**Servo electric rod cylinder, size 32**

**Who needs it and why**
- Machine builders who want to replace air cylinders for pushing, clamping and dosing, with position and force set from a servo drive.
- 1,500 a year. Works cost €700 or less, with tooling written off over three years.

**Motion and load**
- 90 mm working travel, at 125 mm/s.
- Push and pull: 250 N peak, 200 N continuous. The load has its own guide.
- Holds 250 N in any attitude with the power off.
- Rod play 0.1 mm at most when new; rod twist within 0.5° each way.
- Thrust ripple 15 N at most at creep speed.
- Knows its position after a power cut.

**Size and mass**
- Rod in, cables leaving forwards or backwards: 370 long, 70 wide, 210 high.
- Body round the rod 50 mm square at most for 150 mm behind the front face, so that existing brackets fit.
- 4.5 kg at most.

**Must fit**
- Front: ISO 15552 size 32, four M6, 16 deep, on a 32.5 square round a 30 d11 spigot.
- Rod: M10 × 1.25, 22 long, its shoulder 26 ahead of the front face with the rod in.
- Rear: the same M6 pattern and spigot, on the rod's axis, for a clevis or foot.
- Optional position switches, clamped in a slot with a 5.3 mouth and a space 6.5 × 4.5 behind 1 mm lips.
- The customer's servo drive: 230 V phases, 24 V, 8 V feedback supply, M23 power and signal plugs.

**Surroundings and service**
- Indoors, 0 to 40 °C, IP40.
- Motor casing to earth pin: 0.1 Ω or less.
- All drive parts enclosed; opening needs a tool.
- No regreasing. The motor can be changed without opening the cylinder.

# The design

## What 250 N and 125 mm/s ask of the drive

I size for 300 N, a fifth over the brief, and for 100 mm between the hard stops, so that software limits can end the move before the buffers.

With a 3 mm lead, 125 mm/s is 125 / 3 × 60 = 2,500 rpm. Torque is F × lead / (2π × 0.9), plus about 0.1 N m of drag (estimate):

- 200 N continuous: 0.11 + 0.1 = 0.21 N m
- 300 N peak: 0.16 + 0.1 = 0.26 N m

A 55 mm square motor with a 58 mm stack should give 0.25 N m continuously and 0.77 N m peak (estimates to be tested). That peak could push (0.77 − 0.1) × 2π × 0.9 / 0.003 = 1.3 kN against a stop, so the drive's torque limit is part of the rating.

## Folding the motor back

| Choice | Taken | Weighed | Why it loses |
|---|---|---|---|
| Motor position | above the barrel | in line | 270 cylinder + 150 motor + 40 for two shaft ends = 460 long; limit 370 |
| | | beside the barrel | 55 + 45.5 = 100.5 wide even when touching; limit 70 |
| Screw | ball, lead 3 | ball, lead 5 | 200 N needs 0.28 N m, over the motor's 0.25 |
| | | trapezoidal, lead 3 | at 0.35 efficiency, 200 N needs 0.37 N m |
| Against twist | keys in the barrel | flats along the rod | a round wiper cannot seal them |
| Connectors | swivelling elbows | the same length, straight up | 146 + 66.5 = 212.5 high before the cable; limit 210 |
| Belt case | aluminium | steel | about 0.34 litre of metal: 2.7 kg against 0.9 kg, which breaks 4.5 kg |

Two 24-tooth pulleys and an 85-tooth 3M belt give 1:1 at (255 − 72) / 2 = 91.5 mm centres. Peak belt pull is 0.26 / 0.0115 = 23 N; 40 N pretension a strand keeps the slack side tight. The motor slides 1 mm each way in slotted holes to set it. The 41 mm between motor and barrel takes the tensioning wedge. It costs height, which the limit allows.

## Keeping the thrust out of the belt case

With the front face bolted down, thrust runs through nut, screw, bearing, rear cap, bolts, barrel and front cap. The belt carries only torque. On a rear mounting the thrust does pass through the belt case; at worst the two cover screws beside the rod's axis take it alone, 150 N each.

- **Screw, 12 × 3.** The end steps down to a 10 mm bearing journal and a 9 mm pulley seat. As a cantilever 177 long on a 10.4 root, its first critical speed is about 14,000 rpm, so the bush on its tip only centres it in the rod.
- **Bearing, 10 × 26 × 12, double-row angular.** It takes thrust both ways. A locknut clamps its inner ring, a threaded retainer its outer ring.
- **Rod, 15.95 over a 13 bore.** The weakest section is the root of its M16 × 1 thread, 39 mm²: 300 / 39 = 8 MPa.
- **Keys.** Each 7.9 wide key runs in an 8 mm keyway and touches up to 17.4 from the axis: twist is 0.05 / 17.4 rad = 0.16° each way.

## One bolt that serves both faces

The customer's M6 holes sit exactly where the caps must be bolted to the barrel. A hollow bolt solves it: M6 outside into the barrel, M6 inside for the bracket. At the rear the same inner threads hold the belt housing, so drive and motor come off with the cylinder closed.

## Smooth, braked and never lost

Nine slots and six poles cog every 20°. Two magnet rows turned 10° apart largely cancel that. A ball screw runs back under load, so a spring-applied brake sits on the motor shaft. Full travel is 33 turns, which calls for a multi-turn absolute encoder.

## Making 1,500 a year

The cost aim decides against die casting. Five caps and ends, at a guessed €15,000 a die, add 75,000 / 4,500 = €17 a unit, and every seat still needs machining. Slices of extruded section need only the machining. It also decides for a rolled screw over a ground one.

| Pieces | Material | Process | What it asks |
|---|---|---|---|
| Barrel, motor frame | 6063-T6 | extrude, bore, tap | one section throughout, round corners |
| Caps, motor flange, end, lid | 6063-T6 | slice of section, machined | seat and spigot in one setting |
| Belt housing, cover | 6061-T6 | mill from bar | pockets open to the seam |
| Piston | 6061-T6 | turn, mill pockets | thread reliefs |
| Rod; rod end | stainless 304; 303 | drawn tube, ground; turned | threads at both ends |
| Hollow bolt | 23MnB4 | cold head, roll, harden | no undercut |
| Retainer; rotor shaft | 11SMnPb30; C45 | turn; turn and grind | shoulders |
| Keys, tip bush | acetal | mould; mill the keys' flanks | draft, even walls |
| Buffers; gasket | PU; NBR | steel-rule die | one thickness |
| Stator; winding | M270-35A; copper | punch and stack; needle wind | open slot mouths |
| Balance rings; rotor band | brass C360; glass tape in epoxy | turn; wind and cure | stock to drill; air gap |

Screw and nut, bearings, pulleys, belt, magnets, brake, encoder, connectors, rod bush, wiper, breather and fasteners are bought.

## Order of assembly

1. Shrink the wound stator into the frame. Fit flange, banded and balanced rotor, then the end with its brake. Wire it, fit encoder and connectors, close the lid.
2. Push the rear cap and bearing onto the screw; add locknut and retainer.
3. Screw on the piston; add magnet, tip bush, keys, rod and rod end. Grease, slide on the barrel, bolt it, then fit the front cap.
4. Screw on the belt housing and hang the motor on it. Push on both pulleys with the belt, wedge the motor up to tension, tighten, close the cover.

## Check against the brief

- **Travel:** met, 100 mm between buffers against 90.
- **Speed:** to be tested; 3,000 rpm gives 150 mm/s.
- **Thrust:** to be tested; 0.21 N m needed continuously against an estimated 0.25.
- **Power-off hold:** 250 N needs at most 250 × 0.003 / 2π = 0.12 N m against the brake's rated 0.9; to be tested.
- **Play:** to be tested; nut 0.02, bearing 0.021, belt 0.006 and key clearance 0.003 add up to 0.05 mm along the rod (estimate).
- **Twist:** met, 0.16° each way when new; 0.5° leaves another 0.1 mm a flank for tolerances.
- **Ripple:** to be tested; an estimated 0.003 N m of cogging is 6 N at the rod. A 5% variation in the 0.1 N m drag would add the other 9 N, so drag must be measured at creep speed too.
- **Position after a power cut:** to be tested.
- **Envelope:** met, 330 × 60 × 184 against 370 × 70 × 210. An elbow turned sideways sticks out beyond the width.
- **Body:** met, 45.5 square, 45.7 over the rating plate, for 222 mm; the limit is 50 for 150 mm.
- **Mass:** met, about 3.9 kg against 4.5.
- **Front, rod and rear faces:** front thread length missed, the rest met as drawn: 29.9 spigots (30 d11), M6 on a 32.5 square, 16 deep at the rear, and M10 × 1.25, 22 long. The rod's shoulder is 26 ahead when the rod is in against its buffer, and further out at a software limit. The front threads reach 16.5 deep but start 4 mm down, behind the hexagon socket: 12.5 mm of thread against 16, so short screws will not do. The hollow bolt needs a smaller socket below its thread.
- **Switch slots:** met, two on each side face, 5.3 mouth, 6.5 × 4.5 behind 1 mm lips.
- **Drive and plugs:** pin-out to be tested.
- **IP40 and 0 to 40 °C:** to be tested; wiper, sintered breather and lid gasket serve it.
- **Earth:** to be tested; bare joint faces and serrated washers serve it.
- **Enclosure and motor change:** met; six screws close the belt case, and with cover and pulleys off, four more free the motor.
- **No regreasing:** screw, keys and bearings are greased before closing; life to be tested.
- **Cost at 1,500 a year:** not costed; extruded sections, the rolled screw and bought drive parts serve it. A priced parts list must show €700 or less before release.

One weakness I don't accept: the brake acts through the belt, so a broken belt frees the rod and a hanging load falls, even while the motor is holding. The cylinder's rating plate demands that a hanging load has its own catch on its guide wherever people can get beneath it, and the manual must too. This stays open: the buyer has yet to confirm that catch, and without it a brake must act on the screw itself.

Trade-offs I accept:

- Belt tension wants a check every six months.
- The buffers suit homing at 10 mm/s, not a full-speed crash.
- Taking off the motor's rear housing means releasing the power contacts and picking sealant out of the lead bushes.

design.py (build123d, millimetres) builds the pieces and their assembly, and ends with product, the parts list, where each made piece names the folder of its shop programs. Its other words: bodies: what moves as one, the first standing still; joins: how the copies of a body hold; joints: a tree, each at 0 in the pose drawn; after: joints that move first; holds_by: the pair that keeps a setting, or hand, or load; stops: copies that meet at the end of a range; couples: gears, screws, belts and cables; order: each copy with the way it comes from, and how far; show: about six seconds of the product at work; stands: false if it is held, hung or bolted down; mounted: what a wall, door or bench holds; along: threaded on before the wire is fixed; in_place: wound, tied or threaded where it sits; carries: the load of its use; yearly: how many are made in a year; spec: the ratings, loads, sizes and flows of such a product; harnesses: wires and cables with their ends, holds and runs, cut to length. Part 1 of 2:

FILE: design.py
"""Servo electric rod cylinder, size 32: a motor folded back over the barrel drives a ball screw through a toothed belt."""
from math import copysign, cos, radians, sin, tan

from build123d import *

# Each piece has its own Z along the rod and its Y upward; the product's x = 0 is the belt housing's front face.

STROKE, LEAD, OUT = 100, 3, 2
AXIS_Z, CENTRES = 26, 91.5
MOTOR_Z = AXIS_Z + CENTRES
PITCH = {2.5: 0.45, 3: 0.5, 4: 0.7, 5: 0.8, 6: 1}
CLEAR = {2.5: 2.9, 3: 3.4, 4: 4.5, 5: 5.5, 6: 6.6}
FINE, EDGE, LEAD_IN = 1, 0.5, 0.3  # pitch of the large threads; chamfers of turned ends and of milled seats
TIGHT, SLIP = 0.005, 0.02  # bearing journals are k5 and hubs slide on


def corners(x, y):
    return [(x, y), (-x, y), (-x, -y), (x, -y)]


def polar(r, angle):
    return r * cos(radians(angle)), r * sin(radians(angle))


# Barrel and caps; the front face is ISO 15552 size 32
BODY, BODY_R, BOLT_SQUARE = 45.5, 6.5, 32.5
BOLTS = corners(BOLT_SQUARE / 2, BOLT_SQUARE / 2)
LENGTH, REAR_L, FRONT_L = 122 + STROKE, 26.5, 23
FRONT_X = LENGTH - FRONT_L
BARREL_L = FRONT_X - REAR_L
SLOT_W, SLOT_AT = 5.3, 6.5
SLOT_DEEP, SLOT_ROOM, SLOT_LIP = 5.5, 6.5, 1  # T-slots for cylinder switches
VEE = [(BODY / 2, 11), (BODY / 2 - 1.5, 13.5), (BODY / 2, 14.5)]
NOSE_D, NOSE_L, SNOUT_D, SNOUT_L, PIVOT_L = 29.9, 10, 29, 8, 4  # ISO 15552 spigots 30 d11, at the front and at the rear
NOSE_END = FRONT_L + NOSE_L + SNOUT_L
RIB_W, RIB_L, RAMP, LUG_BLEND = 6, 8, 45, 3.2
RAMP_L = SLOT_DEEP / tan(radians(RAMP))
BROW_L, BROW_DEEP = 6.5, 0.4
BREATHER_D, BREATHER_L, BREATHER_AT, WINDOW_W = 6, 3, (0, 19.4), 4  # it laps the end of the upper keyway
BORE, KEYWAY_W, KEYWAY_R, PORT_D, PORT_TAP = 32, 8, 18, 4.6, 17
SPIGOT_D, SPIGOT_L = 31.95, 3
BUMPER_D, BUMPER_BORE, BUMPER_T, BUMPER_SUNK = 28.8, 18, 3, 1.5
BUMPER_MOUTH, DOVETAIL = 28, 76  # an undercut seat keeps the bumper in
BUMPER_FLOOR = BUMPER_MOUTH + 2 * BUMPER_SUNK / tan(radians(DOVETAIL))
BUSH_D, BUSH_L, BUSH_FLANGE_D, BUSH_FLANGE_T, WIPER_D, WIPER_L = 18, 17, 24, 1, 26, 6
BEAD_D, BEAD_W, WIPER_Z = 27.2, 2, NOSE_END - WIPER_L  # the wiper's bead snaps into a groove
BOLT_D, BOLT_HEAD, BOLT_SHANK, BOLT_TAP, BOLT_HEX, BOLT_HEX_L = 9.8, 19.5, 18, 16, 6, 3.5
BOLT_SEAT_D, BOLT_SEAT = 10.5, 20
FIXED, FIXED_X, CAP_BORE = (10, 26, 12), 9, 20  # double-row bearing: bore, outside, width
RETAINER_D, RETAINER_L, RETAINER_NOSE, RETAINER_BORE, RETAINER_TAP = 28, 8.5, 3, 19, 7.5
PIN_D, PIN_DEEP, PINS = 2, 3, [(11.5, 0), (-11.5, 0)]  # holes for a pin spanner

# Rod; its end is an ISO 15552 rod thread M10 x 1.25
TUBE_D, ROD_D, ROD_BORE, SHOULDER_OUT = 16, 15.95, 13, 26
STUD_D, STUD_PITCH, STUD_L, NECK_D, NECK_L, FLATS, COLLAR_T = 10, 1.25, 22, 13, 6.5, 11, 1
PLUG_D, PLUG_L, ROD_IN, RELIEF_W, COLLAR_D = 14, 16, 18, 1.5, 15.8
NUT_D, NUT_L, NUT_NOSE_D, NUT_NOSE_L = 24, 24, 20, 10
PROUD = SPIGOT_L + BUMPER_T - BUMPER_SUNK
NUT_X = REAR_L + PROUD + OUT
PISTON_X = NUT_X + NUT_L
PISTON_D, PISTON_L = 31.4, BARREL_L - 2 * PROUD - STROKE - NUT_L
RING_D, RING_SEAT_D, RING_SEAT_L, RING_L, VENT_D, VENT_AT = 30, 24, 6, 4, 2.5, 19
GUIDE_RUN, GUIDE_AT, GUIDE_FLOOR, GUIDE_PLAY, GUIDE_CORE = 16, 17, 13, 0.1, 2.4
POCKET_W, FOOT_W, FOOT_H = 8.1, 8.2, 2.2  # the key's foot is tight in the piston
GUIDE_W, GUIDE_H = KEYWAY_W - GUIDE_PLAY, KEYWAY_R - GUIDE_FLOOR - GUIDE_PLAY
ROD_X = PISTON_X + PISTON_L - ROD_IN
ROD_END_X = LENGTH + SHOULDER_OUT + OUT - NECK_L - COLLAR_T
ROD_L, STUD_AT = ROD_END_X - ROD_X, COLLAR_T + NECK_L

# Belt drive, 3M profile: two pulleys of 24 teeth and a belt of 255
TEETH, PULLEY_D, GROOVE_R, GROOVE_DEEP, TIP_R, TOOTH_PITCH = 24, 22.16, 0.9, 1.2, 0.3, 3
HUB_D, HUB_L, RIM_D, RIM_T, TOOTH_L, SLIT, CLAMP_AT, CLAMP_SEAT = 24, 9, 26, 1, 10, 1, 7.75, 3
BELT_X, BELT_W, BELT_T = -20, 9, 1.2
HUB_Z, PULLEY_X = TOOTH_L + 2 * RIM_T, BELT_X + TOOTH_L / 2 + RIM_T  # both pulleys bear on shoulders at PULLEY_X
PULLEY_L, CLAMP_Z = HUB_Z + HUB_L, HUB_Z + (SLIT + HUB_L) / 2
SHAFT_BORE, KEY_W, KEY_L, KEY_SUNK, KEYSEAT_W, KEY_ROOM = 9, 3, 16, 1.8, 2.98, 1.4  # DIN 6885 key 3 x 3 in a P9 seat
SHAFT_D, KEY_FLOOR, HUB_KEYWAY = SHAFT_BORE - SLIP, SHAFT_BORE / 2 - KEY_SUNK, SHAFT_BORE / 2 + KEY_ROOM
SHAFT_START, KEY_X = PULLEY_X - 20, PULLEY_X - 10  # both shaft ends are 9 x 20
CASE_L, COVER_L, CASE_H, CASE_W, WAIST_W = 33, 23, 157, 60, 56
ARCH, KEEL, WAIST_Z, FLARE_Z = 6.5, 2, 61, 81
ROOM_W, ROOM_DEEP, COVER_DEEP, COVER_SHALLOW, COVER_STEP_Z = 32, 21, 18, 4, 52
HEAD_SEAT_D, HEAD_FLOOR, SHAFT_HOLE, REGISTER_ROOM = 11, 7, 20, 0.5
TAKE_UP, SQUARE_NUT, SQUARE_NUT_T, NUT_POCKET_W, NUT_FLOOR = 1, 8, 4, 8.4, 9  # the motor slides to tension the belt
DOWELS, DOWEL_D, DOWEL_L, DOWEL_HOLE = [(0, 5), (0, 145)], 4, 12, 4.03
CASE_BOLTS = [(x, AXIS_Z + y) for x, y in BOLTS]
COVER_SCREWS = [(x, z) for z in (AXIS_Z, AXIS_Z + CENTRES / 2, MOTOR_Z) for x in (22, -22)]
COVER_SEAT_D, COVER_SEAT, COVER_TAP, CLEVIS_TAP = 8, 6, 10, 16

# Ball screw 12 x 3, right-handed: a rolled and hardened set with its matched nut; the gothic arch is drawn as one arc
SCREW_D, TRACK_R, TRACK_DEEP = 12, 1.03, 0.8
TRACK_CENTRE = SCREW_D / 2 - TRACK_DEEP + TRACK_R
BALL_D, BALLS, BALL_TURNS = 2.015, 18, 3  # the balls are graded oversize to set the nut's backlash
BALL_CIRCLE = TRACK_CENTRE - 0.02
LOCK_PITCH, LOCKNUT_L, LOCK_END = 0.75, 4, 8.5  # for a DIN 981 nut KM0
TRACK_X, TRACK_END = FIXED_X + FIXED[2], 86 + STROKE
TIP_D, TIP_L, TIP_BUSH_D, TIP_BUSH_BORE, TIP_BUSH_L, CLIP_D, CLIP_W = 8, 12, 12.8, 8.1, 6, 5, 0.75
TIP_FLAT = 5.6  # the bush's three flats, from its axis
CLIP_X = TRACK_END + TIP_BUSH_L + 0.3

# Motor; its flange is IEC 60072 FF63
MOTOR, MOTOR_R, FLANGE_L, FRAME_L, END_L, LID_T = 55, 3, 9.5, 94.5, 41, 4
END_X = FLANGE_L + FRAME_L
LID_X = END_X + END_L
MOUNTS = [polar(63 / 2, 45 + 90 * k) for k in range(4)]
NOTCH_AT, NOTCH_R, NOTCH_L = 17.5, 4.5, 40
FLUTE = [(MOTOR / 2, 5.5), (MOTOR / 2 - 2, 10), (MOTOR / 2, 11.5)]
PAD_L, PAD_TOP, PANEL, PANEL_CUT, PANEL_T = 28.5, 28.5, 48, 11, 1
LID_SCREWS = corners(21, 21)
GASKET_T, GASKET_H, CHANNEL_H, CHANNEL_DEEP = 1, 50, 51, 0.8  # the lid lands on metal with its gasket squeezed by a fifth
SOCKET_AT, SOCKET_Y, SOCKET_FLANGE, SOCKET_FLANGE_T = 14, 14, 25, 3.5
SOCKET_X = END_X + SOCKET_AT
SOCKET_HOLES = corners(9.9, 9.9)  # the M23 receptacle's 19.8 square
ELBOW_D, ELBOW_H, ELBOW_L, SLEEVE_D, SLEEVE_L = 25, 25, 30, 23, 11.5  # coupling thread M23 x 1
LEG_D, LEG_H, SEAM_H, SEAM_W, SWIVEL = 23, 15, 9, 0.6, 180
SWIVEL_D, SWIVEL_H, CATCH_D, CATCH_L, SHANK_L = 19, 14, 21, 2, 6  # a collar keeps the elbow on its swivel, and one the sleeve in the elbow
POWER_PINS, FEEDBACK_PINS = [(4.5, 4, 2), (7.5, 5, 1)], [(6.5, 11, 1), (3.2, 6, 1)]  # radius, count and size of each ring
PILOT_SLOT, PILOT_D, PILOT_L = 40.05, 39.98, 2.5
FRAME_BORE, END_SPIGOT_D, END_SPIGOT_L = 44, 43.97, 4
STOP_BORE, FLANGE_SPIGOT_D, FLANGE_SPIGOT_L = 43, 42.97, 2  # the stator seats on the step between the two bores
TIES, TIE_TAP, TIE_SEAT_D, TIE_SEAT = corners(22, 12), 9, 6, 3.5
FRONT_BEARING, FRONT_BEARING_X, REAR_BEARING, REAR_BEARING_X = (10, 26, 8), 0.5, (8, 22, 7), 102.5
CIRCLIP_D, CIRCLIP_T, CIRCLIP_W = 27.2, 1.2, 1.3  # groove for a DIN 472 ring 26
LIP_BORE, WAVE_GAP, PRELOAD, END_WALL, END_BORE, CHAMBER = 18, 1.6, 0.2, 8.5, 14, (51, 38, 8.5)
WAVE_X, FLOOR_X = REAR_BEARING_X + REAR_BEARING[2], END_X + END_WALL
SLOTS, STATOR_X, STATOR_L, STATOR_D, STATOR_BORE = 9, 19, 58, 44.08, 22
SLOT_IN, SLOT_OUT, TOOTH_W, MOUTH_W, LINER, OVERHANG = 12, 20, 3.6, 2, 0.2, 4
POLES, ROTOR_D, MAGNET_T, MAGNET_ARC, GLUE_LINE, ROTOR_NECK = 6, 16, 2.25, 44, 0.05, 13
MAGNET_L, STAGGER = STATOR_L / 2, 10  # two rows, half a cogging period apart
MAGNET_OUT, BAND_T, BALANCE_T, LUG_W, LUG_H = ROTOR_D / 2 + GLUE_LINE + MAGNET_T, 0.25, 3, 2.2, 1.5
BRAKE_D, BRAKE_X, BRAKE_END, BRAKE_SEAT_D = 36, 84, 102, 10
BRAKE_SCREWS = [polar(15, 90 + 120 * k) for k in range(3)]
BRAKE_HUB_D, BRAKE_KEY_X, BRAKE_KEY_FLOOR = 16, (BRAKE_X + REAR_BEARING_X) / 2, BRAKE_SEAT_D / 2 - KEY_SUNK
ENCODER_D, ENCODER_X, ENCODER_L, ENCODER_PIN_D, ENCODER_PIN_L, ARM_T = 36, 111, 30, 6, 8, 0.8
ENCODER_SCREWS, EARTH, WASHER_T, SMALL_TAP, SOCKET_TAP = [(21, 0), (-21, 0)], (0, -15.5), 0.4, 6, 5.5
ROTOR_END, ROTOR_TAP, LEAF_L, LEAF_W, LEAF_T, LEAF_H = ENCODER_X + ENCODER_PIN_L, 9, 35, 7, 0.2, 3
NECK_X, STATOR_END = FRONT_BEARING_X + FRONT_BEARING[2], STATOR_X + STATOR_L
COIL_END = STATOR_END + OVERHANG

# Wiring: power lies on the -y side of the encoder, feedback on the +y side
WIRE_R, POWER_ANGLE, SIGNAL_ANGLE = 17.8, 150, 45  # where the leads pass the rear bearing's wall
LEAD_HOLES = WIRE_AT, SIGNAL_AT = [polar(WIRE_R, angle) for angle in (POWER_ANGLE, SIGNAL_ANGLE)]
WIRE_HOLE, WIRE_BORE, WIRE_BUSH_L, WIRE_RIM_D, WIRE_RIM_T = 6.1, 4.8, 10, 7.5, 0.8  # a flanged bush lines each hole
SOCKET_HOLE, SOCKET_DEEP, THROAT_D, PASSAGE_D = 14, 11, 12.4, 16  # the way up into a receptacle; the encoder's plug passes it
THERMISTOR, BRAKE_LEAD_X = (6, 3, 2), 87
HEADER, HEADER_X, HEADER_Y, LEDGE_Y, ENCODER_BEVEL = (4.4, 11.4, 3), 133, 13.5, 9, 2  # the encoder's JST GH socket, on a ledge in its back
CRIMP_D, CRIMP_BORE, CRIMP_H, CRIMP_AT, CRIMP_END = 3, 1.8, 1.6, 4.5, 9  # the earth lug's barrel
POSTS, POST_D, POST_L, POST_SUNK = [(-22, -6), (22, -6)], 3, 36, 5  # a pin each side of the encoder takes a cable tie, which the lid keeps on
BUNDLE_X, BUNDLE_UP, PAIR_AT = (131, 135.5), 3.3, (130, 17, -14)  # where the bundles lie on their posts, and the thermistor's plug pair


def stepped(*steps, chamfer=EDGE):
    """The contour [(d, z), ...] of a turned piece from its steps (d, from, to), chamfered at both ends."""
    points = [(d, z) for d, start, end in steps for z in (start, end)]
    (d0, z0), (d1, z1) = points[0], points[-1]
    return [(d0 - 2 * chamfer, z0), (d0, z0 + chamfer), *points[1:-1], (d1, z1 - chamfer), (d1 - 2 * chamfer, z1)]


JOURNAL = (FIXED[0] + TIGHT, FIXED_X + 1, TRACK_X)
SCREW = stepped((SHAFT_D, SHAFT_START, PULLEY_X), (FIXED[0], PULLEY_X, JOURNAL[1]), JOURNAL, (SCREW_D, TRACK_X, TRACK_END),
                (TIP_D, TRACK_END, TRACK_END + TIP_L))
SCREW_GROOVES = [(8.8, LOCK_END, JOURNAL[1]), (CLIP_D, CLIP_X, CLIP_X + CLIP_W)]
ROTOR_STEPS = [(SHAFT_D, SHAFT_START, PULLEY_X), (FRONT_BEARING[0] - SLIP, PULLEY_X, 0), (FRONT_BEARING[0] + TIGHT, 0, NECK_X),
               (ROTOR_NECK - GLUE_LINE, NECK_X, STATOR_X), (ROTOR_D, STATOR_X, STATOR_END),
               (ROTOR_NECK - GLUE_LINE, STATOR_END, BRAKE_X), (BRAKE_SEAT_D - SLIP, BRAKE_X, REAR_BEARING_X),
               (REAR_BEARING[0] + TIGHT, REAR_BEARING_X, ENCODER_X), (ENCODER_PIN_D - SLIP, ENCODER_X, ROTOR_END)]
ROD_END = stepped((PLUG_D, -PLUG_L, 0), (COLLAR_D, 0, COLLAR_T), (NECK_D, COLLAR_T, STUD_AT), (STUD_D, STUD_AT, STUD_AT + STUD_L), chamfer=0.8)
ROD_END[4:5] = [(COLLAR_D, COLLAR_T - EDGE), (COLLAR_D - 2 * EDGE, COLLAR_T)]  # the collar leads into the bush and the wiper
ROD_END_GROOVES = [(12.6, -RELIEF_W, 0), (8.3, STUD_AT, STUD_AT + RELIEF_W)]
ROD = stepped((TUBE_D, 0, ROD_IN + 2), (ROD_D, ROD_IN + 2, ROD_L), chamfer=0.3)
PISTON = stepped((PISTON_D, 0, PISTON_L - RING_SEAT_L), (RING_SEAT_D, PISTON_L - RING_SEAT_L, PISTON_L))
PULLEY = stepped((RIM_D, 0, RIM_T), (PULLEY_D, RIM_T, HUB_Z - RIM_T), (RIM_D, HUB_Z - RIM_T, HUB_Z), (HUB_D, HUB_Z, PULLEY_L), chamfer=0.3)
RETAINER = stepped((RETAINER_D, 0, RETAINER_L - RETAINER_NOSE), (FIXED[1] - 0.3, RETAINER_L - RETAINER_NOSE, RETAINER_L))
BOLT = stepped((6, -BOLT_SHANK, 0), (BOLT_D, 0, BOLT_HEAD))


def half_section(contour):
    with BuildSketch(Plane.XZ) as sketch:
        Polygon((0, contour[0][1]), *[(d / 2, z) for d, z in contour], (0, contour[-1][1]), align=None)
    return sketch.sketch


def boss(d, start, end, mode=Mode.ADD):
    with Locations((0, 0, (start + end) / 2)):
        Cylinder(d / 2, abs(end - start), mode=mode)


def bore(d, start, end):
    boss(d, start, end, Mode.SUBTRACT)


def spigot(d, root, tip):
    back = copysign(LEAD_IN, root - tip)
    revolve(half_section([(d, root), (d, tip + back), (d - 2 * LEAD_IN, tip)]), Axis.Z)


def seat(d, mouth, floor, lead_in=LEAD_IN):
    revolve(half_section([(d + 2 * lead_in, mouth), (d, mouth + copysign(lead_in, floor - mouth)), (d, floor)]), Axis.Z, mode=Mode.SUBTRACT)


def groove(d, start, end):
    revolve(half_section([(3 * d, start), (3 * d, end)]).cut(half_section([(d, start), (d, end)])), Axis.Z, mode=Mode.SUBTRACT)


def holes(places, d, start, end):
    with Locations(*places):
        bore(d, start, end)


def tapped(places, d, face, depth):
    """Blind threads from a face; a negative depth runs toward -Z."""
    holes(places, d, face, face + depth)
    holes(places, d - PITCH[d], face, face + depth * (1 + 3 * PITCH[d] / abs(depth)))


def square(size, r):
    with BuildSketch() as sketch:
        RectangleRounded(size, size, r)
    return sketch.sketch


def slot(length, width, place):
    """An oblong along the Y of its place."""
    with BuildSketch(place) as sketch:
        SlotOverall(length, width, rotation=90)
    return sketch.sketch


def top_plane(height, z):
    """A plane that looks up, over the point z of the axis."""
    return Plane((0, height, z), x_dir=(-1, 0, 0), z_dir=(0, 1, 0))


def keyseat(floor, z):
    extrude(slot(KEY_L, KEYSEAT_W, top_plane(floor, z)), KEY_W, mode=Mode.SUBTRACT)


# ---------------------------------------------------------------- cylinder

def barrel_section(stock=0):
    with BuildSketch() as sketch:
        Rectangle(BODY, BODY)
        with PolarLocations(0, 4):
            Polygon(*VEE[::-1], align=None, mode=Mode.SUBTRACT)
            Polygon(*[(x, -y) for x, y in VEE], align=None, mode=Mode.SUBTRACT)
        with Locations(*corners(BODY / 2, SLOT_AT)):
            Rectangle(2 * SLOT_DEEP, SLOT_W, mode=Mode.SUBTRACT)
        with Locations(*corners(BODY / 2 - (SLOT_LIP + SLOT_DEEP) / 2, SLOT_AT)):
            Rectangle(SLOT_DEEP - SLOT_LIP, SLOT_ROOM, mode=Mode.SUBTRACT)
        fillet(sketch.vertices().sort_by_distance((0, 0, 0))[:-4], 0.25)
        fillet(sketch.vertices().sort_by_distance((0, 0, 0))[-4:], BODY_R)
        Circle(BORE / 2 - stock, mode=Mode.SUBTRACT)
        RectangleRounded(KEYWAY_W - 2 * stock, 2 * (KEYWAY_R - stock), 0.4, mode=Mode.SUBTRACT)
        with Locations(*BOLTS):
            Circle(PORT_D / 2, mode=Mode.SUBTRACT)
    return sketch.sketch


def make_barrel():
    with BuildPart() as part:
        extrude(barrel_section(), BARREL_L)
        for end, way in (0, 1), (BARREL_L, -1):
            tapped(BOLTS, 6, end, way * PORT_TAP)
    return part.part


def bumper_seat(mouth, floor):
    revolve(half_section([(BUMPER_MOUTH, mouth), (BUMPER_FLOOR, floor)]), Axis.Z, mode=Mode.SUBTRACT)


def make_rear_cap():
    with BuildPart() as part:
        extrude(square(BODY, BODY_R), REAR_L)
        spigot(SPIGOT_D, REAR_L, REAR_L + SPIGOT_L)
        spigot(SPIGOT_D, 0, -SPIGOT_L)
        bumper_seat(REAR_L + SPIGOT_L, REAR_L + SPIGOT_L - BUMPER_SUNK)
        bore(CAP_BORE, 0, REAR_L + SPIGOT_L)
        bore(FIXED[1], 0, TRACK_X)
        bore(RETAINER_D - FINE, 0, FIXED_X)
        bore(RETAINER_D, -SPIGOT_L, RETAINER_TAP)
        holes(BOLTS, CLEAR[6], 0, REAR_L)
        holes(BOLTS, BOLT_SEAT_D, 0, BOLT_SEAT)
    return part.part


def front_section():
    """Where the front cap meets the barrel: two channels a side carry the barrel's slots on."""
    channel = BOLT_SQUARE / 2 - BODY_R - RIB_W / 2
    with BuildSketch() as sketch:
        Rectangle(BODY, BODY)
        with Locations(*corners(BODY / 2, (RIB_W + channel) / 2)):
            Rectangle(2 * SLOT_DEEP, channel, mode=Mode.SUBTRACT)
        fillet(sketch.vertices().sort_by_distance((0, 0, 0))[:-4], 0.4)
        fillet(sketch.vertices().sort_by_distance((0, 0, 0))[-4:], BODY_R)
    return sketch.sketch


def lug_section():
    """The front cap further on: sunk sides between four round lugs."""
    side = BODY / 2 - SLOT_DEEP
    with BuildSketch() as sketch:
        Rectangle(2 * side, BOLT_SQUARE)
        Rectangle(BOLT_SQUARE, BODY)
        with Locations(*BOLTS):
            Circle(BODY_R)
        fillet([v for v in sketch.vertices() if abs(abs(v.X) - side) < 0.01], LUG_BLEND)  # the cutter's radius
    return sketch.sketch


def make_front_cap():
    with BuildPart() as part:
        extrude(front_section(), RIB_L)
        extrude(lug_section().moved(Pos(0, 0, RIB_L)) & front_section().moved(Pos(0, 0, RIB_L)), FRONT_L - RIB_L)  # the lugs start at a step
        with BuildSketch(Plane.XZ):
            Polygon((-BODY / 2, RIB_L), (BODY / 2, RIB_L), (BODY / 2 - SLOT_DEEP, RIB_L + RAMP_L), (SLOT_DEEP - BODY / 2, RIB_L + RAMP_L), align=None)
        extrude(amount=RIB_W / 2, both=True)
        with Locations((0, BODY / 2, FRONT_L), (0, -BODY / 2, FRONT_L)):
            Box(BODY, 2 * BROW_DEEP, 2 * BROW_L, mode=Mode.SUBTRACT)
        boss(NOSE_D, FRONT_L, FRONT_L + NOSE_L)
        spigot(SNOUT_D, FRONT_L + NOSE_L, NOSE_END)
        spigot(SPIGOT_D, 0, -SPIGOT_L)
        bumper_seat(-SPIGOT_L, BUMPER_SUNK - SPIGOT_L)
        seat(WIPER_D, NOSE_END, WIPER_Z - BUSH_FLANGE_T)
        seat(BUSH_D, WIPER_Z - BUSH_FLANGE_T, -SPIGOT_L)
        bore(BEAD_D, WIPER_Z, WIPER_Z + BEAD_W)
        holes(BOLTS, CLEAR[6], 0, FRONT_L)
        holes(BOLTS, BOLT_SEAT_D, FRONT_L - BOLT_SEAT, FRONT_L)
        holes([BREATHER_AT], BREATHER_D, 0, BREATHER_L)
        with Locations(BREATHER_AT):
            Box(WINDOW_W, BREATHER_D, BREATHER_L, align=(Align.CENTER, Align.MIN, Align.MIN), mode=Mode.SUBTRACT)
    return part.part


def make_hollow_bolt():
    with BuildPart() as part:
        revolve(half_section(BOLT), Axis.Z)
        bore(6, BOLT_HEAD - BOLT_TAP, BOLT_HEAD)
        bore(6 - PITCH[6], BOLT_HEAD - BOLT_TAP - 1.5, BOLT_HEAD)
        with BuildSketch(Plane.XY.offset(BOLT_HEAD)):
            RegularPolygon(BOLT_HEX / 2 + 0.05, 6, major_radius=False)
        extrude(amount=-BOLT_HEX_L, mode=Mode.SUBTRACT)
    return part.part


def make_retainer():
    with BuildPart() as part:
        revolve(half_section(RETAINER), Axis.Z)
        bore(RETAINER_BORE, 0, RETAINER_L)
        holes(PINS, PIN_D, 0, PIN_DEEP)
    return part.part


def make_bumper():
    return ring(BUMPER_BORE, BUMPER_D, BUMPER_T)


def make_tip_bush():
    with BuildPart() as part:
        with BuildSketch():
            Circle(TIP_BUSH_D / 2)
            Circle(TIP_BUSH_BORE / 2, mode=Mode.SUBTRACT)
            RegularPolygon(TIP_FLAT, 3, major_radius=False, rotation=60, mode=Mode.INTERSECT)  # flats let the air out of the rod; one takes the gate
        extrude(amount=TIP_BUSH_L)
    return part.part


def guide_section(width, place=Plane.XY):
    return slot(GUIDE_RUN + width, width, place)


def make_piston():
    floor = PISTON_L - ROD_IN
    with BuildPart() as part:
        revolve(half_section(PISTON), Axis.Z)
        bore(ROD_BORE, 0, PISTON_L)
        bore(NUT_NOSE_D, 0, NUT_NOSE_L + 2)
        bore(NUT_NOSE_D - FINE, 0, NUT_NOSE_L + 4)
        bore(TUBE_D, floor, PISTON_L)
        bore(TUBE_D + 0.4, floor, floor + RELIEF_W)
        with PolarLocations(0, 2):
            add(Solid.extrude(guide_section(POCKET_W, top_plane(GUIDE_FLOOR, GUIDE_AT)).face(), (0, PISTON_D, 0)), mode=Mode.SUBTRACT)
        holes([Plane.YZ.shift_origin((0, 0, VENT_AT))], VENT_D, 0, PISTON_D / 2)
    return part.part


def make_guide_key(stock=0):
    with BuildPart() as part:
        extrude(guide_section(FOOT_W), FOOT_H)
        extrude(guide_section(GUIDE_W + 2 * stock, Plane.XY.offset(FOOT_H)), GUIDE_H - FOOT_H + stock)
        chamfer(part.faces().sort_by(Axis.Z)[-1].edges(), EDGE + 2 * stock)
        extrude(guide_section(FOOT_W - 5), GUIDE_CORE, taper=3, mode=Mode.SUBTRACT)
    return part.part


def make_rod():
    with BuildPart() as part:
        revolve(half_section(ROD), Axis.Z)
        bore(ROD_BORE, 0, ROD_L)
        bore(PLUG_D, ROD_L - PLUG_L - 2, ROD_L)
    return part.part


def flats_section():
    with BuildSketch() as sketch:
        Rectangle(FLATS, FLATS, rotation=45)
    return sketch.sketch


def make_rod_end():
    with BuildPart() as part:
        revolve(half_section(ROD_END), Axis.Z)
        for sizes in ROD_END_GROOVES:
            groove(*sizes)
        with BuildSketch(Plane.XY.offset(COLLAR_T)):
            Circle(TUBE_D)
            add(flats_section(), mode=Mode.SUBTRACT)
        extrude(amount=NECK_L, mode=Mode.SUBTRACT)
    return part.part


# ---------------------------------------------------------------- belt drive

def case_section():
    wide, narrow, eaves = CASE_W / 2, WAIST_W / 2, CASE_H - ARCH
    with BuildSketch() as sketch:
        with BuildLine():
            ThreePointArc((-narrow, KEEL), (0, 0), (narrow, KEEL))
            ThreePointArc((wide, eaves), (0, CASE_H), (-wide, eaves))
            for side in 1, -1:
                Line((side * narrow, KEEL), (side * narrow, WAIST_Z))
                TangentArc((side * wide, FLARE_Z), (side * narrow, WAIST_Z), tangent=(0, -1))
                Line((side * wide, FLARE_Z), (side * wide, eaves))
        make_face()
    return sketch.sketch


def belt_room(lowest=AXIS_Z - ROOM_W / 2):
    highest = MOTOR_Z + ROOM_W / 2
    return slot(highest - lowest, ROOM_W, Pos(0, (highest + lowest) / 2))


def take_up_slots(width, length, places=MOUNTS):
    return [slot(length + 2 * TAKE_UP, width, Pos(x, MOTOR_Z + y)).face() for x, y in places]


def nut_pockets():
    return take_up_slots(NUT_POCKET_W, SQUARE_NUT + NUT_POCKET_W)


def pilot_slot():
    return take_up_slots(PILOT_SLOT, PILOT_SLOT, [(0, 0)])[0]


def make_belt_housing():
    with BuildPart() as part:
        extrude(case_section(), CASE_L)
        extrude(belt_room(), ROOM_DEEP, mode=Mode.SUBTRACT)
        extrude(nut_pockets(), CASE_L - NUT_FLOOR, mode=Mode.SUBTRACT)
        extrude(take_up_slots(CLEAR[5], CLEAR[5]), CASE_L, mode=Mode.SUBTRACT)
        extrude(pilot_slot().moved(Pos(0, 0, CASE_L)), -PILOT_L - REGISTER_ROOM, mode=Mode.SUBTRACT)
        holes([(0, AXIS_Z)], BORE, CASE_L - SPIGOT_L - REGISTER_ROOM, CASE_L)
        holes([(0, AXIS_Z), (0, MOTOR_Z)], SHAFT_HOLE, 0, CASE_L)
        holes(CASE_BOLTS, HEAD_SEAT_D, 0, CASE_L - HEAD_FLOOR)
        holes(CASE_BOLTS, CLEAR[6], 0, CASE_L)
        holes(DOWELS, DOWEL_D, 0, DOWEL_L / 2 + 0.5)
        tapped(COVER_SCREWS, 4, 0, COVER_TAP)
    return part.part


def make_belt_cover():
    with BuildPart() as part:
        extrude(case_section(), -COVER_L)
        holes([(0, AXIS_Z)], ROOM_W, -COVER_SHALLOW, 0)  # clears the pulley's hub and leaves the clevis threads blind
        extrude(belt_room(COVER_STEP_Z), -COVER_DEEP, mode=Mode.SUBTRACT)
        holes(COVER_SCREWS, CLEAR[4], -COVER_L, 0)
        holes(COVER_SCREWS, COVER_SEAT_D, -COVER_L, COVER_SEAT - COVER_L)
        holes(DOWELS, DOWEL_HOLE, -DOWEL_L / 2 - 0.5, 0)
        tapped(CASE_BOLTS, 6, -COVER_L, CLEVIS_TAP)  # ISO 15552 size 32 rear face, for a clevis or foot
        with Locations((0, AXIS_Z, -COVER_L - PIVOT_L / 2)):
            Cylinder(NOSE_D / 2, PIVOT_L)
    return part.part


# ---------------------------------------------------------------- motor

def make_motor_flange():
    with BuildPart() as part:
        extrude(square(MOTOR, MOTOR_R), FLANGE_L)
        spigot(PILOT_D, 0, -PILOT_L)
        spigot(FLANGE_SPIGOT_D, FLANGE_L, FLANGE_L + FLANGE_SPIGOT_L)
        seat(FRONT_BEARING[1], FLANGE_L + FLANGE_SPIGOT_L, FRONT_BEARING_X)
        bore(CIRCLIP_D, NECK_X, NECK_X + CIRCLIP_W)
        bore(LIP_BORE, -PILOT_L, FRONT_BEARING_X)
        holes(MOUNTS, CLEAR[5], 0, FLANGE_L)
        holes(TIES, CLEAR[3], 0, FLANGE_L)
        holes(TIES, TIE_SEAT_D, 0, TIE_SEAT)
    return part.part


def frame_section(bore_d=STOP_BORE):
    with BuildSketch() as sketch:
        Rectangle(MOTOR, MOTOR)
        with PolarLocations(0, 2):
            Polygon(*FLUTE[::-1], align=None, mode=Mode.SUBTRACT)
            Polygon(*[(x, -y) for x, y in FLUTE], align=None, mode=Mode.SUBTRACT)
        fillet(sketch.vertices().sort_by_distance((0, 0, 0))[:-4], 0.6)
        fillet(sketch.vertices().sort_by_distance((0, 0, 0))[-4:], MOTOR_R)
        Circle(bore_d / 2, mode=Mode.SUBTRACT)
    return sketch.sketch


def notches():
    """Room at the frame's corners for the mounting screws and their key."""
    size = MOTOR / 2 - NOTCH_AT + NOTCH_R
    return [square(size, NOTCH_R).moved(Pos(*place)).face() for place in corners(NOTCH_AT + size / 2, NOTCH_AT + size / 2)]


def make_motor_frame():
    with BuildPart() as part:
        extrude(frame_section(), FRAME_L)
        seat(FRAME_BORE, FRAME_L, STATOR_X - FLANGE_L, EDGE)
        extrude(notches(), NOTCH_L, mode=Mode.SUBTRACT)
        tapped(TIES, 3, 0, TIE_TAP)
        tapped(TIES, 3, FRAME_L, -TIE_TAP)
    return part.part


def pad_section():
    with BuildSketch() as sketch:
        Polygon((-MOTOR / 2, -MOTOR / 2), (MOTOR / 2, -MOTOR / 2), (MOTOR / 2, PAD_TOP), (-MOTOR / 2, PAD_TOP), align=None)
        fillet(sketch.vertices().group_by(Axis.Y)[-1], EDGE)
        fillet(sketch.vertices().group_by(Axis.Y)[0], MOTOR_R)
    return sketch.sketch


def chamber_section():
    with BuildSketch() as sketch:
        RectangleRounded(*CHAMBER)
    return sketch.sketch


def make_motor_end():
    with BuildPart() as part:
        extrude(square(MOTOR, MOTOR_R), END_L)
        extrude(pad_section(), PAD_L)
        spigot(END_SPIGOT_D, 0, -END_SPIGOT_L)
        bore(BRAKE_D, -END_SPIGOT_L, BRAKE_END - END_X)  # centres the brake
        extrude(chamber_section().moved(Pos(0, 0, END_WALL)), END_L, mode=Mode.SUBTRACT)
        seat(REAR_BEARING[1], BRAKE_END - END_X, WAVE_X + WAVE_GAP - END_X)
        bore(END_BORE, 0, END_WALL)
        holes(TIES + BRAKE_SCREWS, CLEAR[3], -END_SPIGOT_L, END_WALL)
        holes(LEAD_HOLES, WIRE_HOLE, -END_SPIGOT_L, END_WALL)
        holes(POSTS, POST_D, END_WALL - POST_SUNK - 0.5, END_WALL)
        tapped(ENCODER_SCREWS + [EARTH], 3, END_WALL, -SMALL_TAP)
        tapped(LID_SCREWS, 3, END_L, -TIE_TAP)
        with Locations(top_plane(PAD_TOP, SOCKET_AT)), Locations((SOCKET_Y, 0), (-SOCKET_Y, 0)):
            bore(SOCKET_HOLE, -SOCKET_DEEP, 0)
            tapped(SOCKET_HOLES, 2.5, 0, -SOCKET_TAP)
    return part.part


def panel_section():
    with BuildSketch() as sketch:
        Rectangle(PANEL, PANEL)
        chamfer(sketch.vertices(), PANEL_CUT)
        fillet(sketch.vertices(), 6)
    return sketch.sketch


def make_motor_lid():
    with BuildPart() as part:
        extrude(square(MOTOR, MOTOR_R), LID_T)
        extrude(panel_section(), LID_T + PANEL_T)
        Box(MOTOR, CHANNEL_H, 2 * CHANNEL_DEEP, mode=Mode.SUBTRACT)
        holes(LID_SCREWS, CLEAR[3], 0, LID_T)
    return part.part


def make_gasket():
    with BuildPart() as part:
        with BuildSketch():
            RectangleRounded(MOTOR, GASKET_H, MOTOR_R)
        extrude(amount=GASKET_T)
        extrude(chamber_section(), GASKET_T, mode=Mode.SUBTRACT)
        holes(LID_SCREWS, CLEAR[3], 0, GASKET_T)
    return part.part


def stator_slots(liner=0):
    with BuildSketch() as sketch:
        Circle(SLOT_OUT - liner)
        Circle(SLOT_IN + liner, mode=Mode.SUBTRACT)
        with PolarLocations(SLOT_OUT / 2, SLOTS):
            Rectangle(SLOT_OUT, TOOTH_W + 2 * liner, mode=Mode.SUBTRACT)
    return sketch.sketch


def make_stator(outside=STATOR_D):
    with BuildPart() as part:
        with BuildSketch():
            Circle(outside / 2)
            Circle(STATOR_BORE / 2, mode=Mode.SUBTRACT)
            add(stator_slots(), mode=Mode.SUBTRACT)
            with PolarLocations(SLOT_IN, SLOTS, 180 / SLOTS):
                Rectangle(2 * MOUTH_W, MOUTH_W, mode=Mode.SUBTRACT)
        extrude(amount=STATOR_L)
    return part.part


def make_winding():
    """The room of nine tooth coils in star, inside the slots' epoxy coat."""
    with BuildPart() as part:
        boss(2 * (SLOT_OUT - LINER), -OVERHANG, 0)
        boss(2 * (SLOT_OUT - LINER), STATOR_L, STATOR_L + OVERHANG)
        bore(2 * SLOT_IN, -OVERHANG, STATOR_L + OVERHANG)
        extrude(stator_slots(LINER), STATOR_L)
    return part.part


def make_rotor_shaft():
    with BuildPart() as part:
        revolve(half_section(stepped(*ROTOR_STEPS, chamfer=0.3)), Axis.Z)
        keyseat(KEY_FLOOR, KEY_X)
        keyseat(BRAKE_KEY_FLOOR, BRAKE_KEY_X)
        tapped([(0, 0)], 3, ROTOR_END, -ROTOR_TAP)
    return part.part


def make_balance_ring():
    """Its lugs space a row of magnets; its back is drilled to balance the finished rotor."""
    with BuildPart() as part:
        boss(2 * MAGNET_OUT, 0, LUG_H)
        with PolarLocations(ROTOR_D / 2, POLES):
            Box(ROTOR_D / 2, LUG_W, 4 * LUG_H, mode=Mode.INTERSECT)
        bore(ROTOR_D + 2 * GLUE_LINE, 0, LUG_H)
        boss(2 * MAGNET_OUT, -BALANCE_T, 0)
        bore(ROTOR_NECK, -BALANCE_T, 0)
    return part.part


def make_rotor_band():
    return ring(2 * MAGNET_OUT, 2 * (MAGNET_OUT + BAND_T), STATOR_L + 2 * BALANCE_T)


# ---------------------------------------------------------------- bought parts

def ring(inside, outside, length):
    with BuildPart() as part:
        boss(outside, 0, length)
        bore(inside, 0, length)
    return part.part


def make_inner_ring(d, outside, width):
    return ring(d, d + 0.32 * (outside - d), width)


def make_outer_ring(d, outside, width):
    with BuildPart() as part:
        add(ring(d + 0.32 * (outside - d) + 0.6, outside, width))
        chamfer(part.edges().filter_by(GeomType.CIRCLE).sort_by(SortBy.RADIUS)[-2:], 0.3)
    return part.part


def make_cap_screw(d, length):
    head, key = {2.5: (4.5, 2), 3: (5.5, 2.5), 4: (7, 3), 5: (8.5, 4), 6: (10, 5)}[d]
    with BuildPart() as part:
        revolve(half_section(stepped((d, -length, 0), (head, 0, d), chamfer=d / 10)), Axis.Z)
        with BuildSketch(Plane.XY.offset(d)):
            RegularPolygon(key / 2, 6, major_radius=False)
        extrude(amount=-0.55 * d, mode=Mode.SUBTRACT)
    return part.part


def make_square_nut():
    with BuildPart() as part:
        extrude(square(SQUARE_NUT, EDGE), SQUARE_NUT_T)
        bore(5, 0, SQUARE_NUT_T)
    return part.part


def make_dowel(d=DOWEL_D, length=DOWEL_L):
    with BuildPart() as part:
        revolve(half_section(stepped((d, 0, length), chamfer=d / 10)), Axis.Z)
    return part.part


def make_jam_nut():
    with BuildPart() as part:
        with BuildSketch():
            RegularPolygon(8, 6, major_radius=False)
        extrude(amount=5)
        revolve(half_section([(16, 0), (18.6, 1), (18.6, 4), (16, 5)]), Axis.Z, mode=Mode.INTERSECT)
        bore(STUD_D, 0, 5)
    return part.part


def make_locknut():
    with BuildPart() as part:
        revolve(half_section([(18, 0), (18, LOCKNUT_L - 1.3), (13.5, LOCKNUT_L)]), Axis.Z)
        with PolarLocations(9, 4):
            Box(4, 3, 2 * LOCKNUT_L, mode=Mode.SUBTRACT)
        bore(FIXED[0], 0, LOCKNUT_L)
    return part.part


def make_ball_screw():
    start = TRACK_X - LEAD
    with BuildPart() as turn:
        with BuildSketch(Plane.XZ), Locations((TRACK_CENTRE, start)):
            Circle(TRACK_R)
        sweep(path=Edge.make_helix(LEAD, LEAD, TRACK_CENTRE, (0, 0, start)), is_frenet=True)
    with BuildPart() as part:
        revolve(half_section(SCREW), Axis.Z)
        for sizes in SCREW_GROOVES:
            groove(*sizes)
        keyseat(KEY_FLOOR, KEY_X)
        with Locations(*[(0, 0, LEAD * k) for k in range((TRACK_END - start) // LEAD + 1)]):
            add(turn.part, mode=Mode.SUBTRACT)
    return part.part


def make_ball_nut():
    with BuildPart() as part:
        revolve(half_section(stepped((NUT_D, 0, NUT_L), (NUT_NOSE_D, NUT_L, NUT_L + NUT_NOSE_L))), Axis.Z)
        Box(NUT_D - 2, NUT_D, 4 * NUT_L, mode=Mode.INTERSECT)
        bore(SCREW_D + 0.4, 0, NUT_L + NUT_NOSE_L)
        first = (TRACK_X - NUT_X) % LEAD + 2 * LEAD
        with Locations(*[(*polar(BALL_CIRCLE, 360 * k / BALLS), first + LEAD * k / BALLS) for k in range(BALLS * BALL_TURNS)]):
            Sphere(BALL_D / 2)  # the loaded balls, without their returns
    return part.part


def make_clip():
    with BuildPart() as part:
        add(ring(CLIP_D, 11, 0.7))
        Box(6, CLIP_D - 0.9, 2, align=(Align.MIN, Align.CENTER, Align.CENTER), mode=Mode.SUBTRACT)
    return part.part


def make_circlip():
    with BuildPart() as part:
        add(ring(22, CIRCLIP_D, CIRCLIP_T))  # without its eyes
        Box(CIRCLIP_D, 6, 4, align=(Align.MIN, Align.CENTER, Align.CENTER), mode=Mode.SUBTRACT)
    return part.part


def make_rod_bush():
    with BuildPart() as part:
        boss(BUSH_D + 0.08, -BUSH_L, 0)  # sold oversize for an H7 seat
        boss(BUSH_FLANGE_D, -BUSH_FLANGE_T, 0)
        bore(TUBE_D + 0.12, -BUSH_L, 0)  # closes to 16 E10 in that seat
    return part.part


def make_wiper():
    """Its rim is flush with the nose; its lip lies behind that, and never leaves the polished tube."""
    rim, lip = (WIPER_D + 0.2) / 2, (ROD_D - 0.5) / 2  # the rim presses on its seat and the lip on the rod
    with BuildPart() as part:
        with BuildSketch(Plane.XZ):
            Polygon((lip + 0.6, 0), (rim - 0.3, 0), (BEAD_D / 2, 1), (BEAD_D / 2, BEAD_W), (rim, BEAD_W), (rim, WIPER_L), (rim - 2, WIPER_L),
                    (lip + 2, 2.5), (lip + 0.6, 4.5), (lip, 4.5), (lip, 3.5), (lip + 0.6, 2), align=None)
        revolve(axis=Axis.Z)
    return part.part


def make_breather():
    with BuildPart() as part:
        boss(BREATHER_D + 0.08, 0, BREATHER_L)  # sold oversize, to press in
    return part.part


def make_sensor_magnet():
    return ring(RING_SEAT_D + 0.1, RING_D, RING_L)


def make_wave_spring():
    strip = 0.3
    rise = WAVE_GAP + PRELOAD - strip  # 2.8 high when free, drawn only a little higher than its gap
    rims = [Edge.make_spline([(*polar(d / 2, a), rise * sin(radians(1.5 * a)) ** 2) for a in range(0, 360, 10)], periodic=True)
            for d in (16, REAR_BEARING[1] - 0.3)]
    with BuildPart() as part:
        add(Solid.extrude(Face.make_surface_from_curves(*rims), (0, 0, strip)))
    return part.part


def make_lead_bush():
    with BuildPart() as part:
        boss(WIRE_HOLE - 0.1, -WIRE_BUSH_L, 0)
        boss(WIRE_RIM_D, 0, WIRE_RIM_T)
        seat(WIRE_BORE, WIRE_RIM_T, 0, EDGE)
        seat(WIRE_BORE, -WIRE_BUSH_L, 0)
    return part.part


def make_thermistor():
    with BuildPart() as part:
        Box(*THERMISTOR, align=(Align.CENTER, Align.CENTER, Align.MIN))
    return part.part


def make_lock_washer():
    return ring(3.2, 6, WASHER_T)  # without its teeth


def make_earth_lug():
    with BuildPart() as part:
        add(ring(3.2, 5.5, ARM_T))
        with Locations((-CRIMP_END, 0, 0)):
            Box(CRIMP_END - 2, CRIMP_D, ARM_T, align=(Align.MIN, Align.CENTER, Align.MIN))
        with Locations(Plane.YZ.shift_origin((0, 0, CRIMP_H))):
            boss(CRIMP_D, -CRIMP_END, -CRIMP_AT)
            bore(CRIMP_BORE, -CRIMP_END, -CRIMP_AT)
    return part.part


def make_key():
    with BuildPart() as part:
        extrude(slot(KEY_L, KEY_W, top_plane(0, 0)), KEY_W)
    return part.part


def make_pulley():
    """HTD 3M teeth between two flanges; a screw draws the slit hub shut."""
    with BuildSketch(Plane.XY.offset(RIM_T)) as teeth:
        Circle(PULLEY_D / 2)
        with PolarLocations(PULLEY_D / 2 - GROOVE_DEEP + GROOVE_R, TEETH):
            Circle(GROOVE_R, mode=Mode.SUBTRACT)
        fillet(teeth.vertices(), TIP_R)
    across = Plane.ZX.shift_origin((-CLAMP_AT, 0, CLAMP_Z))
    with BuildPart() as part:
        revolve(half_section(PULLEY), Axis.Z)
        bore(RIM_D, RIM_T, RIM_T + TOOTH_L)
        extrude(teeth.sketch, TOOTH_L)
        bore(SHAFT_BORE, 0, PULLEY_L)
        Box(KEY_W, HUB_KEYWAY, PULLEY_L, align=(Align.CENTER, Align.MIN, Align.MIN), mode=Mode.SUBTRACT)
        with Locations((-2, 0, HUB_Z)):
            for width, height in (SLIT, HUB_L), (HUB_D, SLIT):
                Box(HUB_D, width, height, align=(Align.MAX, Align.CENTER, Align.MIN), mode=Mode.SUBTRACT)
        for d, start, end in (3, -HUB_D / 2, 0), (CLEAR[3], 0, CLAMP_SEAT), (TIE_SEAT_D, CLAMP_SEAT, HUB_D / 2):
            holes([across], d, start, end)
    return part.part


def make_belt():
    with BuildPart() as part:
        with BuildSketch(), Locations((0, CENTRES / 2)):
            SlotCenterToCenter(CENTRES, PULLEY_D + 2 * BELT_T, rotation=90)
            SlotCenterToCenter(CENTRES, PULLEY_D, rotation=90, mode=Mode.SUBTRACT)
            with GridLocations(PULLEY_D - 0.4, TOOTH_PITCH, 2, 26):  # teeth on the free runs only
                Circle(0.9)
        extrude(amount=BELT_W / 2, both=True)
    return part.part


def make_magnet():
    with BuildPart() as part:
        with BuildSketch(Plane.XZ), Locations((ROTOR_D / 2 + GLUE_LINE, 0)):
            Rectangle(MAGNET_T, MAGNET_L, align=Align.MIN)
        revolve(axis=Axis.Z, revolution_arc=MAGNET_ARC)
    return part.part


def make_brake():
    length = BRAKE_END - BRAKE_X
    with BuildPart() as part:
        add(ring(BRAKE_HUB_D + 0.6, BRAKE_D - 0.05, length))
        holes(BRAKE_SCREWS, 3, length - 8, length)
        holes(LEAD_HOLES, WIRE_BORE, 0, length)  # its lead channels
    return part.part

def make_brake_hub():
    with BuildPart() as part:
        revolve(half_section(stepped((BRAKE_HUB_D, BRAKE_X, REAR_BEARING_X - 0.2), chamfer=2)), Axis.Z)
        bore(BRAKE_SEAT_D, BRAKE_X, REAR_BEARING_X)
        Box(KEY_W, BRAKE_SEAT_D / 2 + KEY_ROOM, REAR_BEARING_X, align=(Align.CENTER, Align.MIN, Align.MIN), mode=Mode.SUBTRACT)
    return part.part


def make_encoder():
    top = ENCODER_X + ENCODER_L - FLOOR_X
    with BuildPart() as part:
        Box(LEAF_L + 2 * LEAF_T, LEAF_W, LEAF_H + LEAF_T, align=(Align.CENTER, Align.CENTER, Align.MIN))  # a leaf spring on two feet stops the body turning
        extrude(slot(48, LEAF_W, Rot(0, 0, 90)), ARM_T)
        Box(LEAF_L, LEAF_W, 2 * LEAF_H, mode=Mode.SUBTRACT)  # and stands clear of the floor, so that the body floats with the shaft
        boss(16, LEAF_H, 5)
        revolve(half_section([(ENCODER_D - 2 * ENCODER_BEVEL, 5), (ENCODER_D, 5 + ENCODER_BEVEL), (ENCODER_D, top)]), Axis.Z)
        bore(10.6, 0, top)
        holes(ENCODER_SCREWS, CLEAR[3], 0, ARM_T)
        with Locations((LEDGE_Y, 0, HEADER_X - FLOOR_X)):
            Box(ENCODER_D, ENCODER_D, ENCODER_L, align=(Align.MIN, Align.CENTER, Align.MIN), mode=Mode.SUBTRACT)
        with Locations((HEADER_Y, 0, HEADER_X - FLOOR_X)):
            Box(*HEADER, align=(Align.CENTER, Align.CENTER, Align.MAX), mode=Mode.SUBTRACT)
    return part.part


def make_encoder_hub():
    with BuildPart() as part:
        add(ring(CLEAR[3], 10, ENCODER_L))
        bore(ENCODER_PIN_D, 0, ENCODER_PIN_L + 0.5)
    return part.part


def make_receptacle():
    with BuildPart() as part:
        extrude(square(SOCKET_FLANGE, 2), SOCKET_FLANGE_T)
        boss(LEG_D, 0, SEAM_H)
        boss(SWIVEL_D, SEAM_H, SWIVEL_H)
        boss(CATCH_D, SWIVEL_H - CATCH_L, SWIVEL_H)
        boss(SOCKET_HOLE - 0.2, CHAMBER[1] / 2 - PAD_TOP, 0)  # its insulator lines the hole
        seat(THROAT_D, CHAMBER[1] / 2 - PAD_TOP, SOCKET_FLANGE_T)
        seat(PASSAGE_D, SWIVEL_H, SOCKET_FLANGE_T, EDGE)
        holes(SOCKET_HOLES, CLEAR[2.5], 0, SOCKET_FLANGE_T)
    return part.part


def make_elbow():
    """The half of the receptacle that swivels; it looks toward -Y."""
    r, mouth = ELBOW_D / 2, Plane.XZ.shift_origin((0, 0, ELBOW_H))
    with BuildPart() as leg:
        boss(LEG_D, SEAM_H + SEAM_W, LEG_H)
        boss(ELBOW_D, LEG_H, ELBOW_H + r)
        with Locations((0, r - 1, LEG_H)):
            Box(8, 1.4, ELBOW_H - LEG_H + r + 1, align=(Align.CENTER, Align.MIN, Align.MIN))
        split(bisect_by=Plane((0, 0, ELBOW_H), z_dir=(0, 1, -1)))
    with BuildPart() as arm:
        with Locations(mouth):
            boss(ELBOW_D, -r, ELBOW_L - 5)
            boss(ELBOW_D - 2, 0, ELBOW_L)
            with Locations((0, 0, ELBOW_L - 2)):
                Torus(r - 1.2, 1.5)
            with Locations((0, r - 1, -r - 1)):
                Box(8, 1.4, r + ELBOW_L - 5, align=(Align.CENTER, Align.MIN, Align.MIN))
        split(bisect_by=Plane((0, 0, ELBOW_H), z_dir=(0, -1, 1)))
    with BuildPart() as rib:
        Cylinder(3.4, 19)
        fillet(rib.edges().filter_by(GeomType.CIRCLE), 3)
    with BuildPart() as part:
        add([leg.part, arm.part])
        with Locations((10, -10, ELBOW_H), (-10, -10, ELBOW_H)):  # a round rib on each cheek
            add(rib.part)
        holes([(0, -20)], 3, ELBOW_H + r - 0.2, ELBOW_H + ELBOW_D)  # the dimple that marks the key
        bore(SWIVEL_D + 0.1, 0, SWIVEL_H)
        bore(CATCH_D + 0.1, SWIVEL_H - CATCH_L - 0.05, SWIVEL_H + 0.05)
        bore(PASSAGE_D, 0, ELBOW_H)
        with Locations(mouth):
            Sphere(PASSAGE_D / 2 + EDGE, mode=Mode.SUBTRACT)
            bore(PASSAGE_D, 0, ELBOW_L)
            bore(SWIVEL_D, ELBOW_L - SHANK_L, ELBOW_L)
            bore(CATCH_D, ELBOW_L - SHANK_L, ELBOW_L - SHANK_L + CATCH_L)
    return part.part


def make_plug_sleeve(pins, key_angle):
    """Pins and key differ between power and feedback, so that neither plug enters the other's socket."""
    with BuildPart() as part:
        revolve(half_section(stepped((SLEEVE_D, 0, SLEEVE_L))), Axis.Z)
        boss(SWIVEL_D, -SHANK_L, 0)
        boss(CATCH_D, -SHANK_L, CATCH_L - SHANK_L)
        bore(SLEEVE_D - 3, 2, SLEEVE_L)
        for r, count, d in pins:
            with PolarLocations(r, count):
                boss(d, 2, SLEEVE_L - 2)
        with PolarLocations(SLEEVE_D / 2 - 1.5, 1, key_angle):
            Box(2, 2, SLEEVE_L - 1, align=(Align.CENTER, Align.CENTER, Align.MIN))
    return part.part


def make_plate(length, width):
    with BuildPart() as part:
        with BuildSketch():
            RectangleRounded(length, width, 1.5)
        extrude(amount=0.2)
    return part.part


def at(x, place=(0, 0), axis=AXIS_Z):
    """A place on the cylinder's axis, or beside it, looking along the rod."""
    return Location(Plane((x, place[0], axis + place[1]), x_dir=(0, 1, 0), z_dir=(1, 0, 0)))


def on_motor(x, place=(0, 0)):
    return at(x, place, MOTOR_Z)


BACK = Rot(0, 180, 0)
SOCKETS = [Pos(SOCKET_X, y, MOTOR_Z + PAD_TOP) * Rot(0, 0, -90) for y in (-SOCKET_Y, SOCKET_Y)]
PULLEYS = [on_motor(PULLEY_X) * BACK, at(PULLEY_X) * BACK]
MOUTH = Pos(0, -ELBOW_L, ELBOW_H) * Rot(90, 0, 0)
MAGNETS = [(STATOR_X + MAGNET_L * row, 360 / POLES * k + STAGGER * row) for row in (0, 1) for k in range(POLES)]
LUG_ANGLE = (MAGNET_ARC + 360 / POLES) / 2

if __name__ == "__main__":
    bolt, bumper, guide, pulley, key, magnet = make_hollow_bolt(), make_bumper(), make_guide_key(), make_pulley(), make_key(), make_magnet()
    receptacle, elbow, balance_ring, washer = make_receptacle(), make_elbow(), make_balance_ring(), make_lock_washer()
    m6, m5, m4, m2 = make_cap_screw(6, 20), make_cap_screw(5, 25), make_cap_screw(4, 25), make_cap_screw(2.5, 8)
    m3 = {length: make_cap_screw(3, length) for length in (6, 10, 12, 16, 30)}
    assembly = Compound(children=[
        at(REAR_L) * make_barrel(),  # Barrel-1
        at(0) * make_rear_cap(),  # Rear cap-1
        at(FRONT_X) * make_front_cap(),  # Front cap-1
        *[at(BOLT_SEAT, p) * BACK * bolt for p in BOLTS],  # Hollow bolt
        *[at(LENGTH - BOLT_SEAT, p) * bolt for p in BOLTS],  # Hollow bolt
        at(REAR_L + PROUD - BUMPER_T) * bumper,  # Bumper-1
        at(FRONT_X - PROUD) * bumper,  # Bumper-2
        at(FRONT_X + WIPER_Z) * make_rod_bush(),  # Rod bush-1
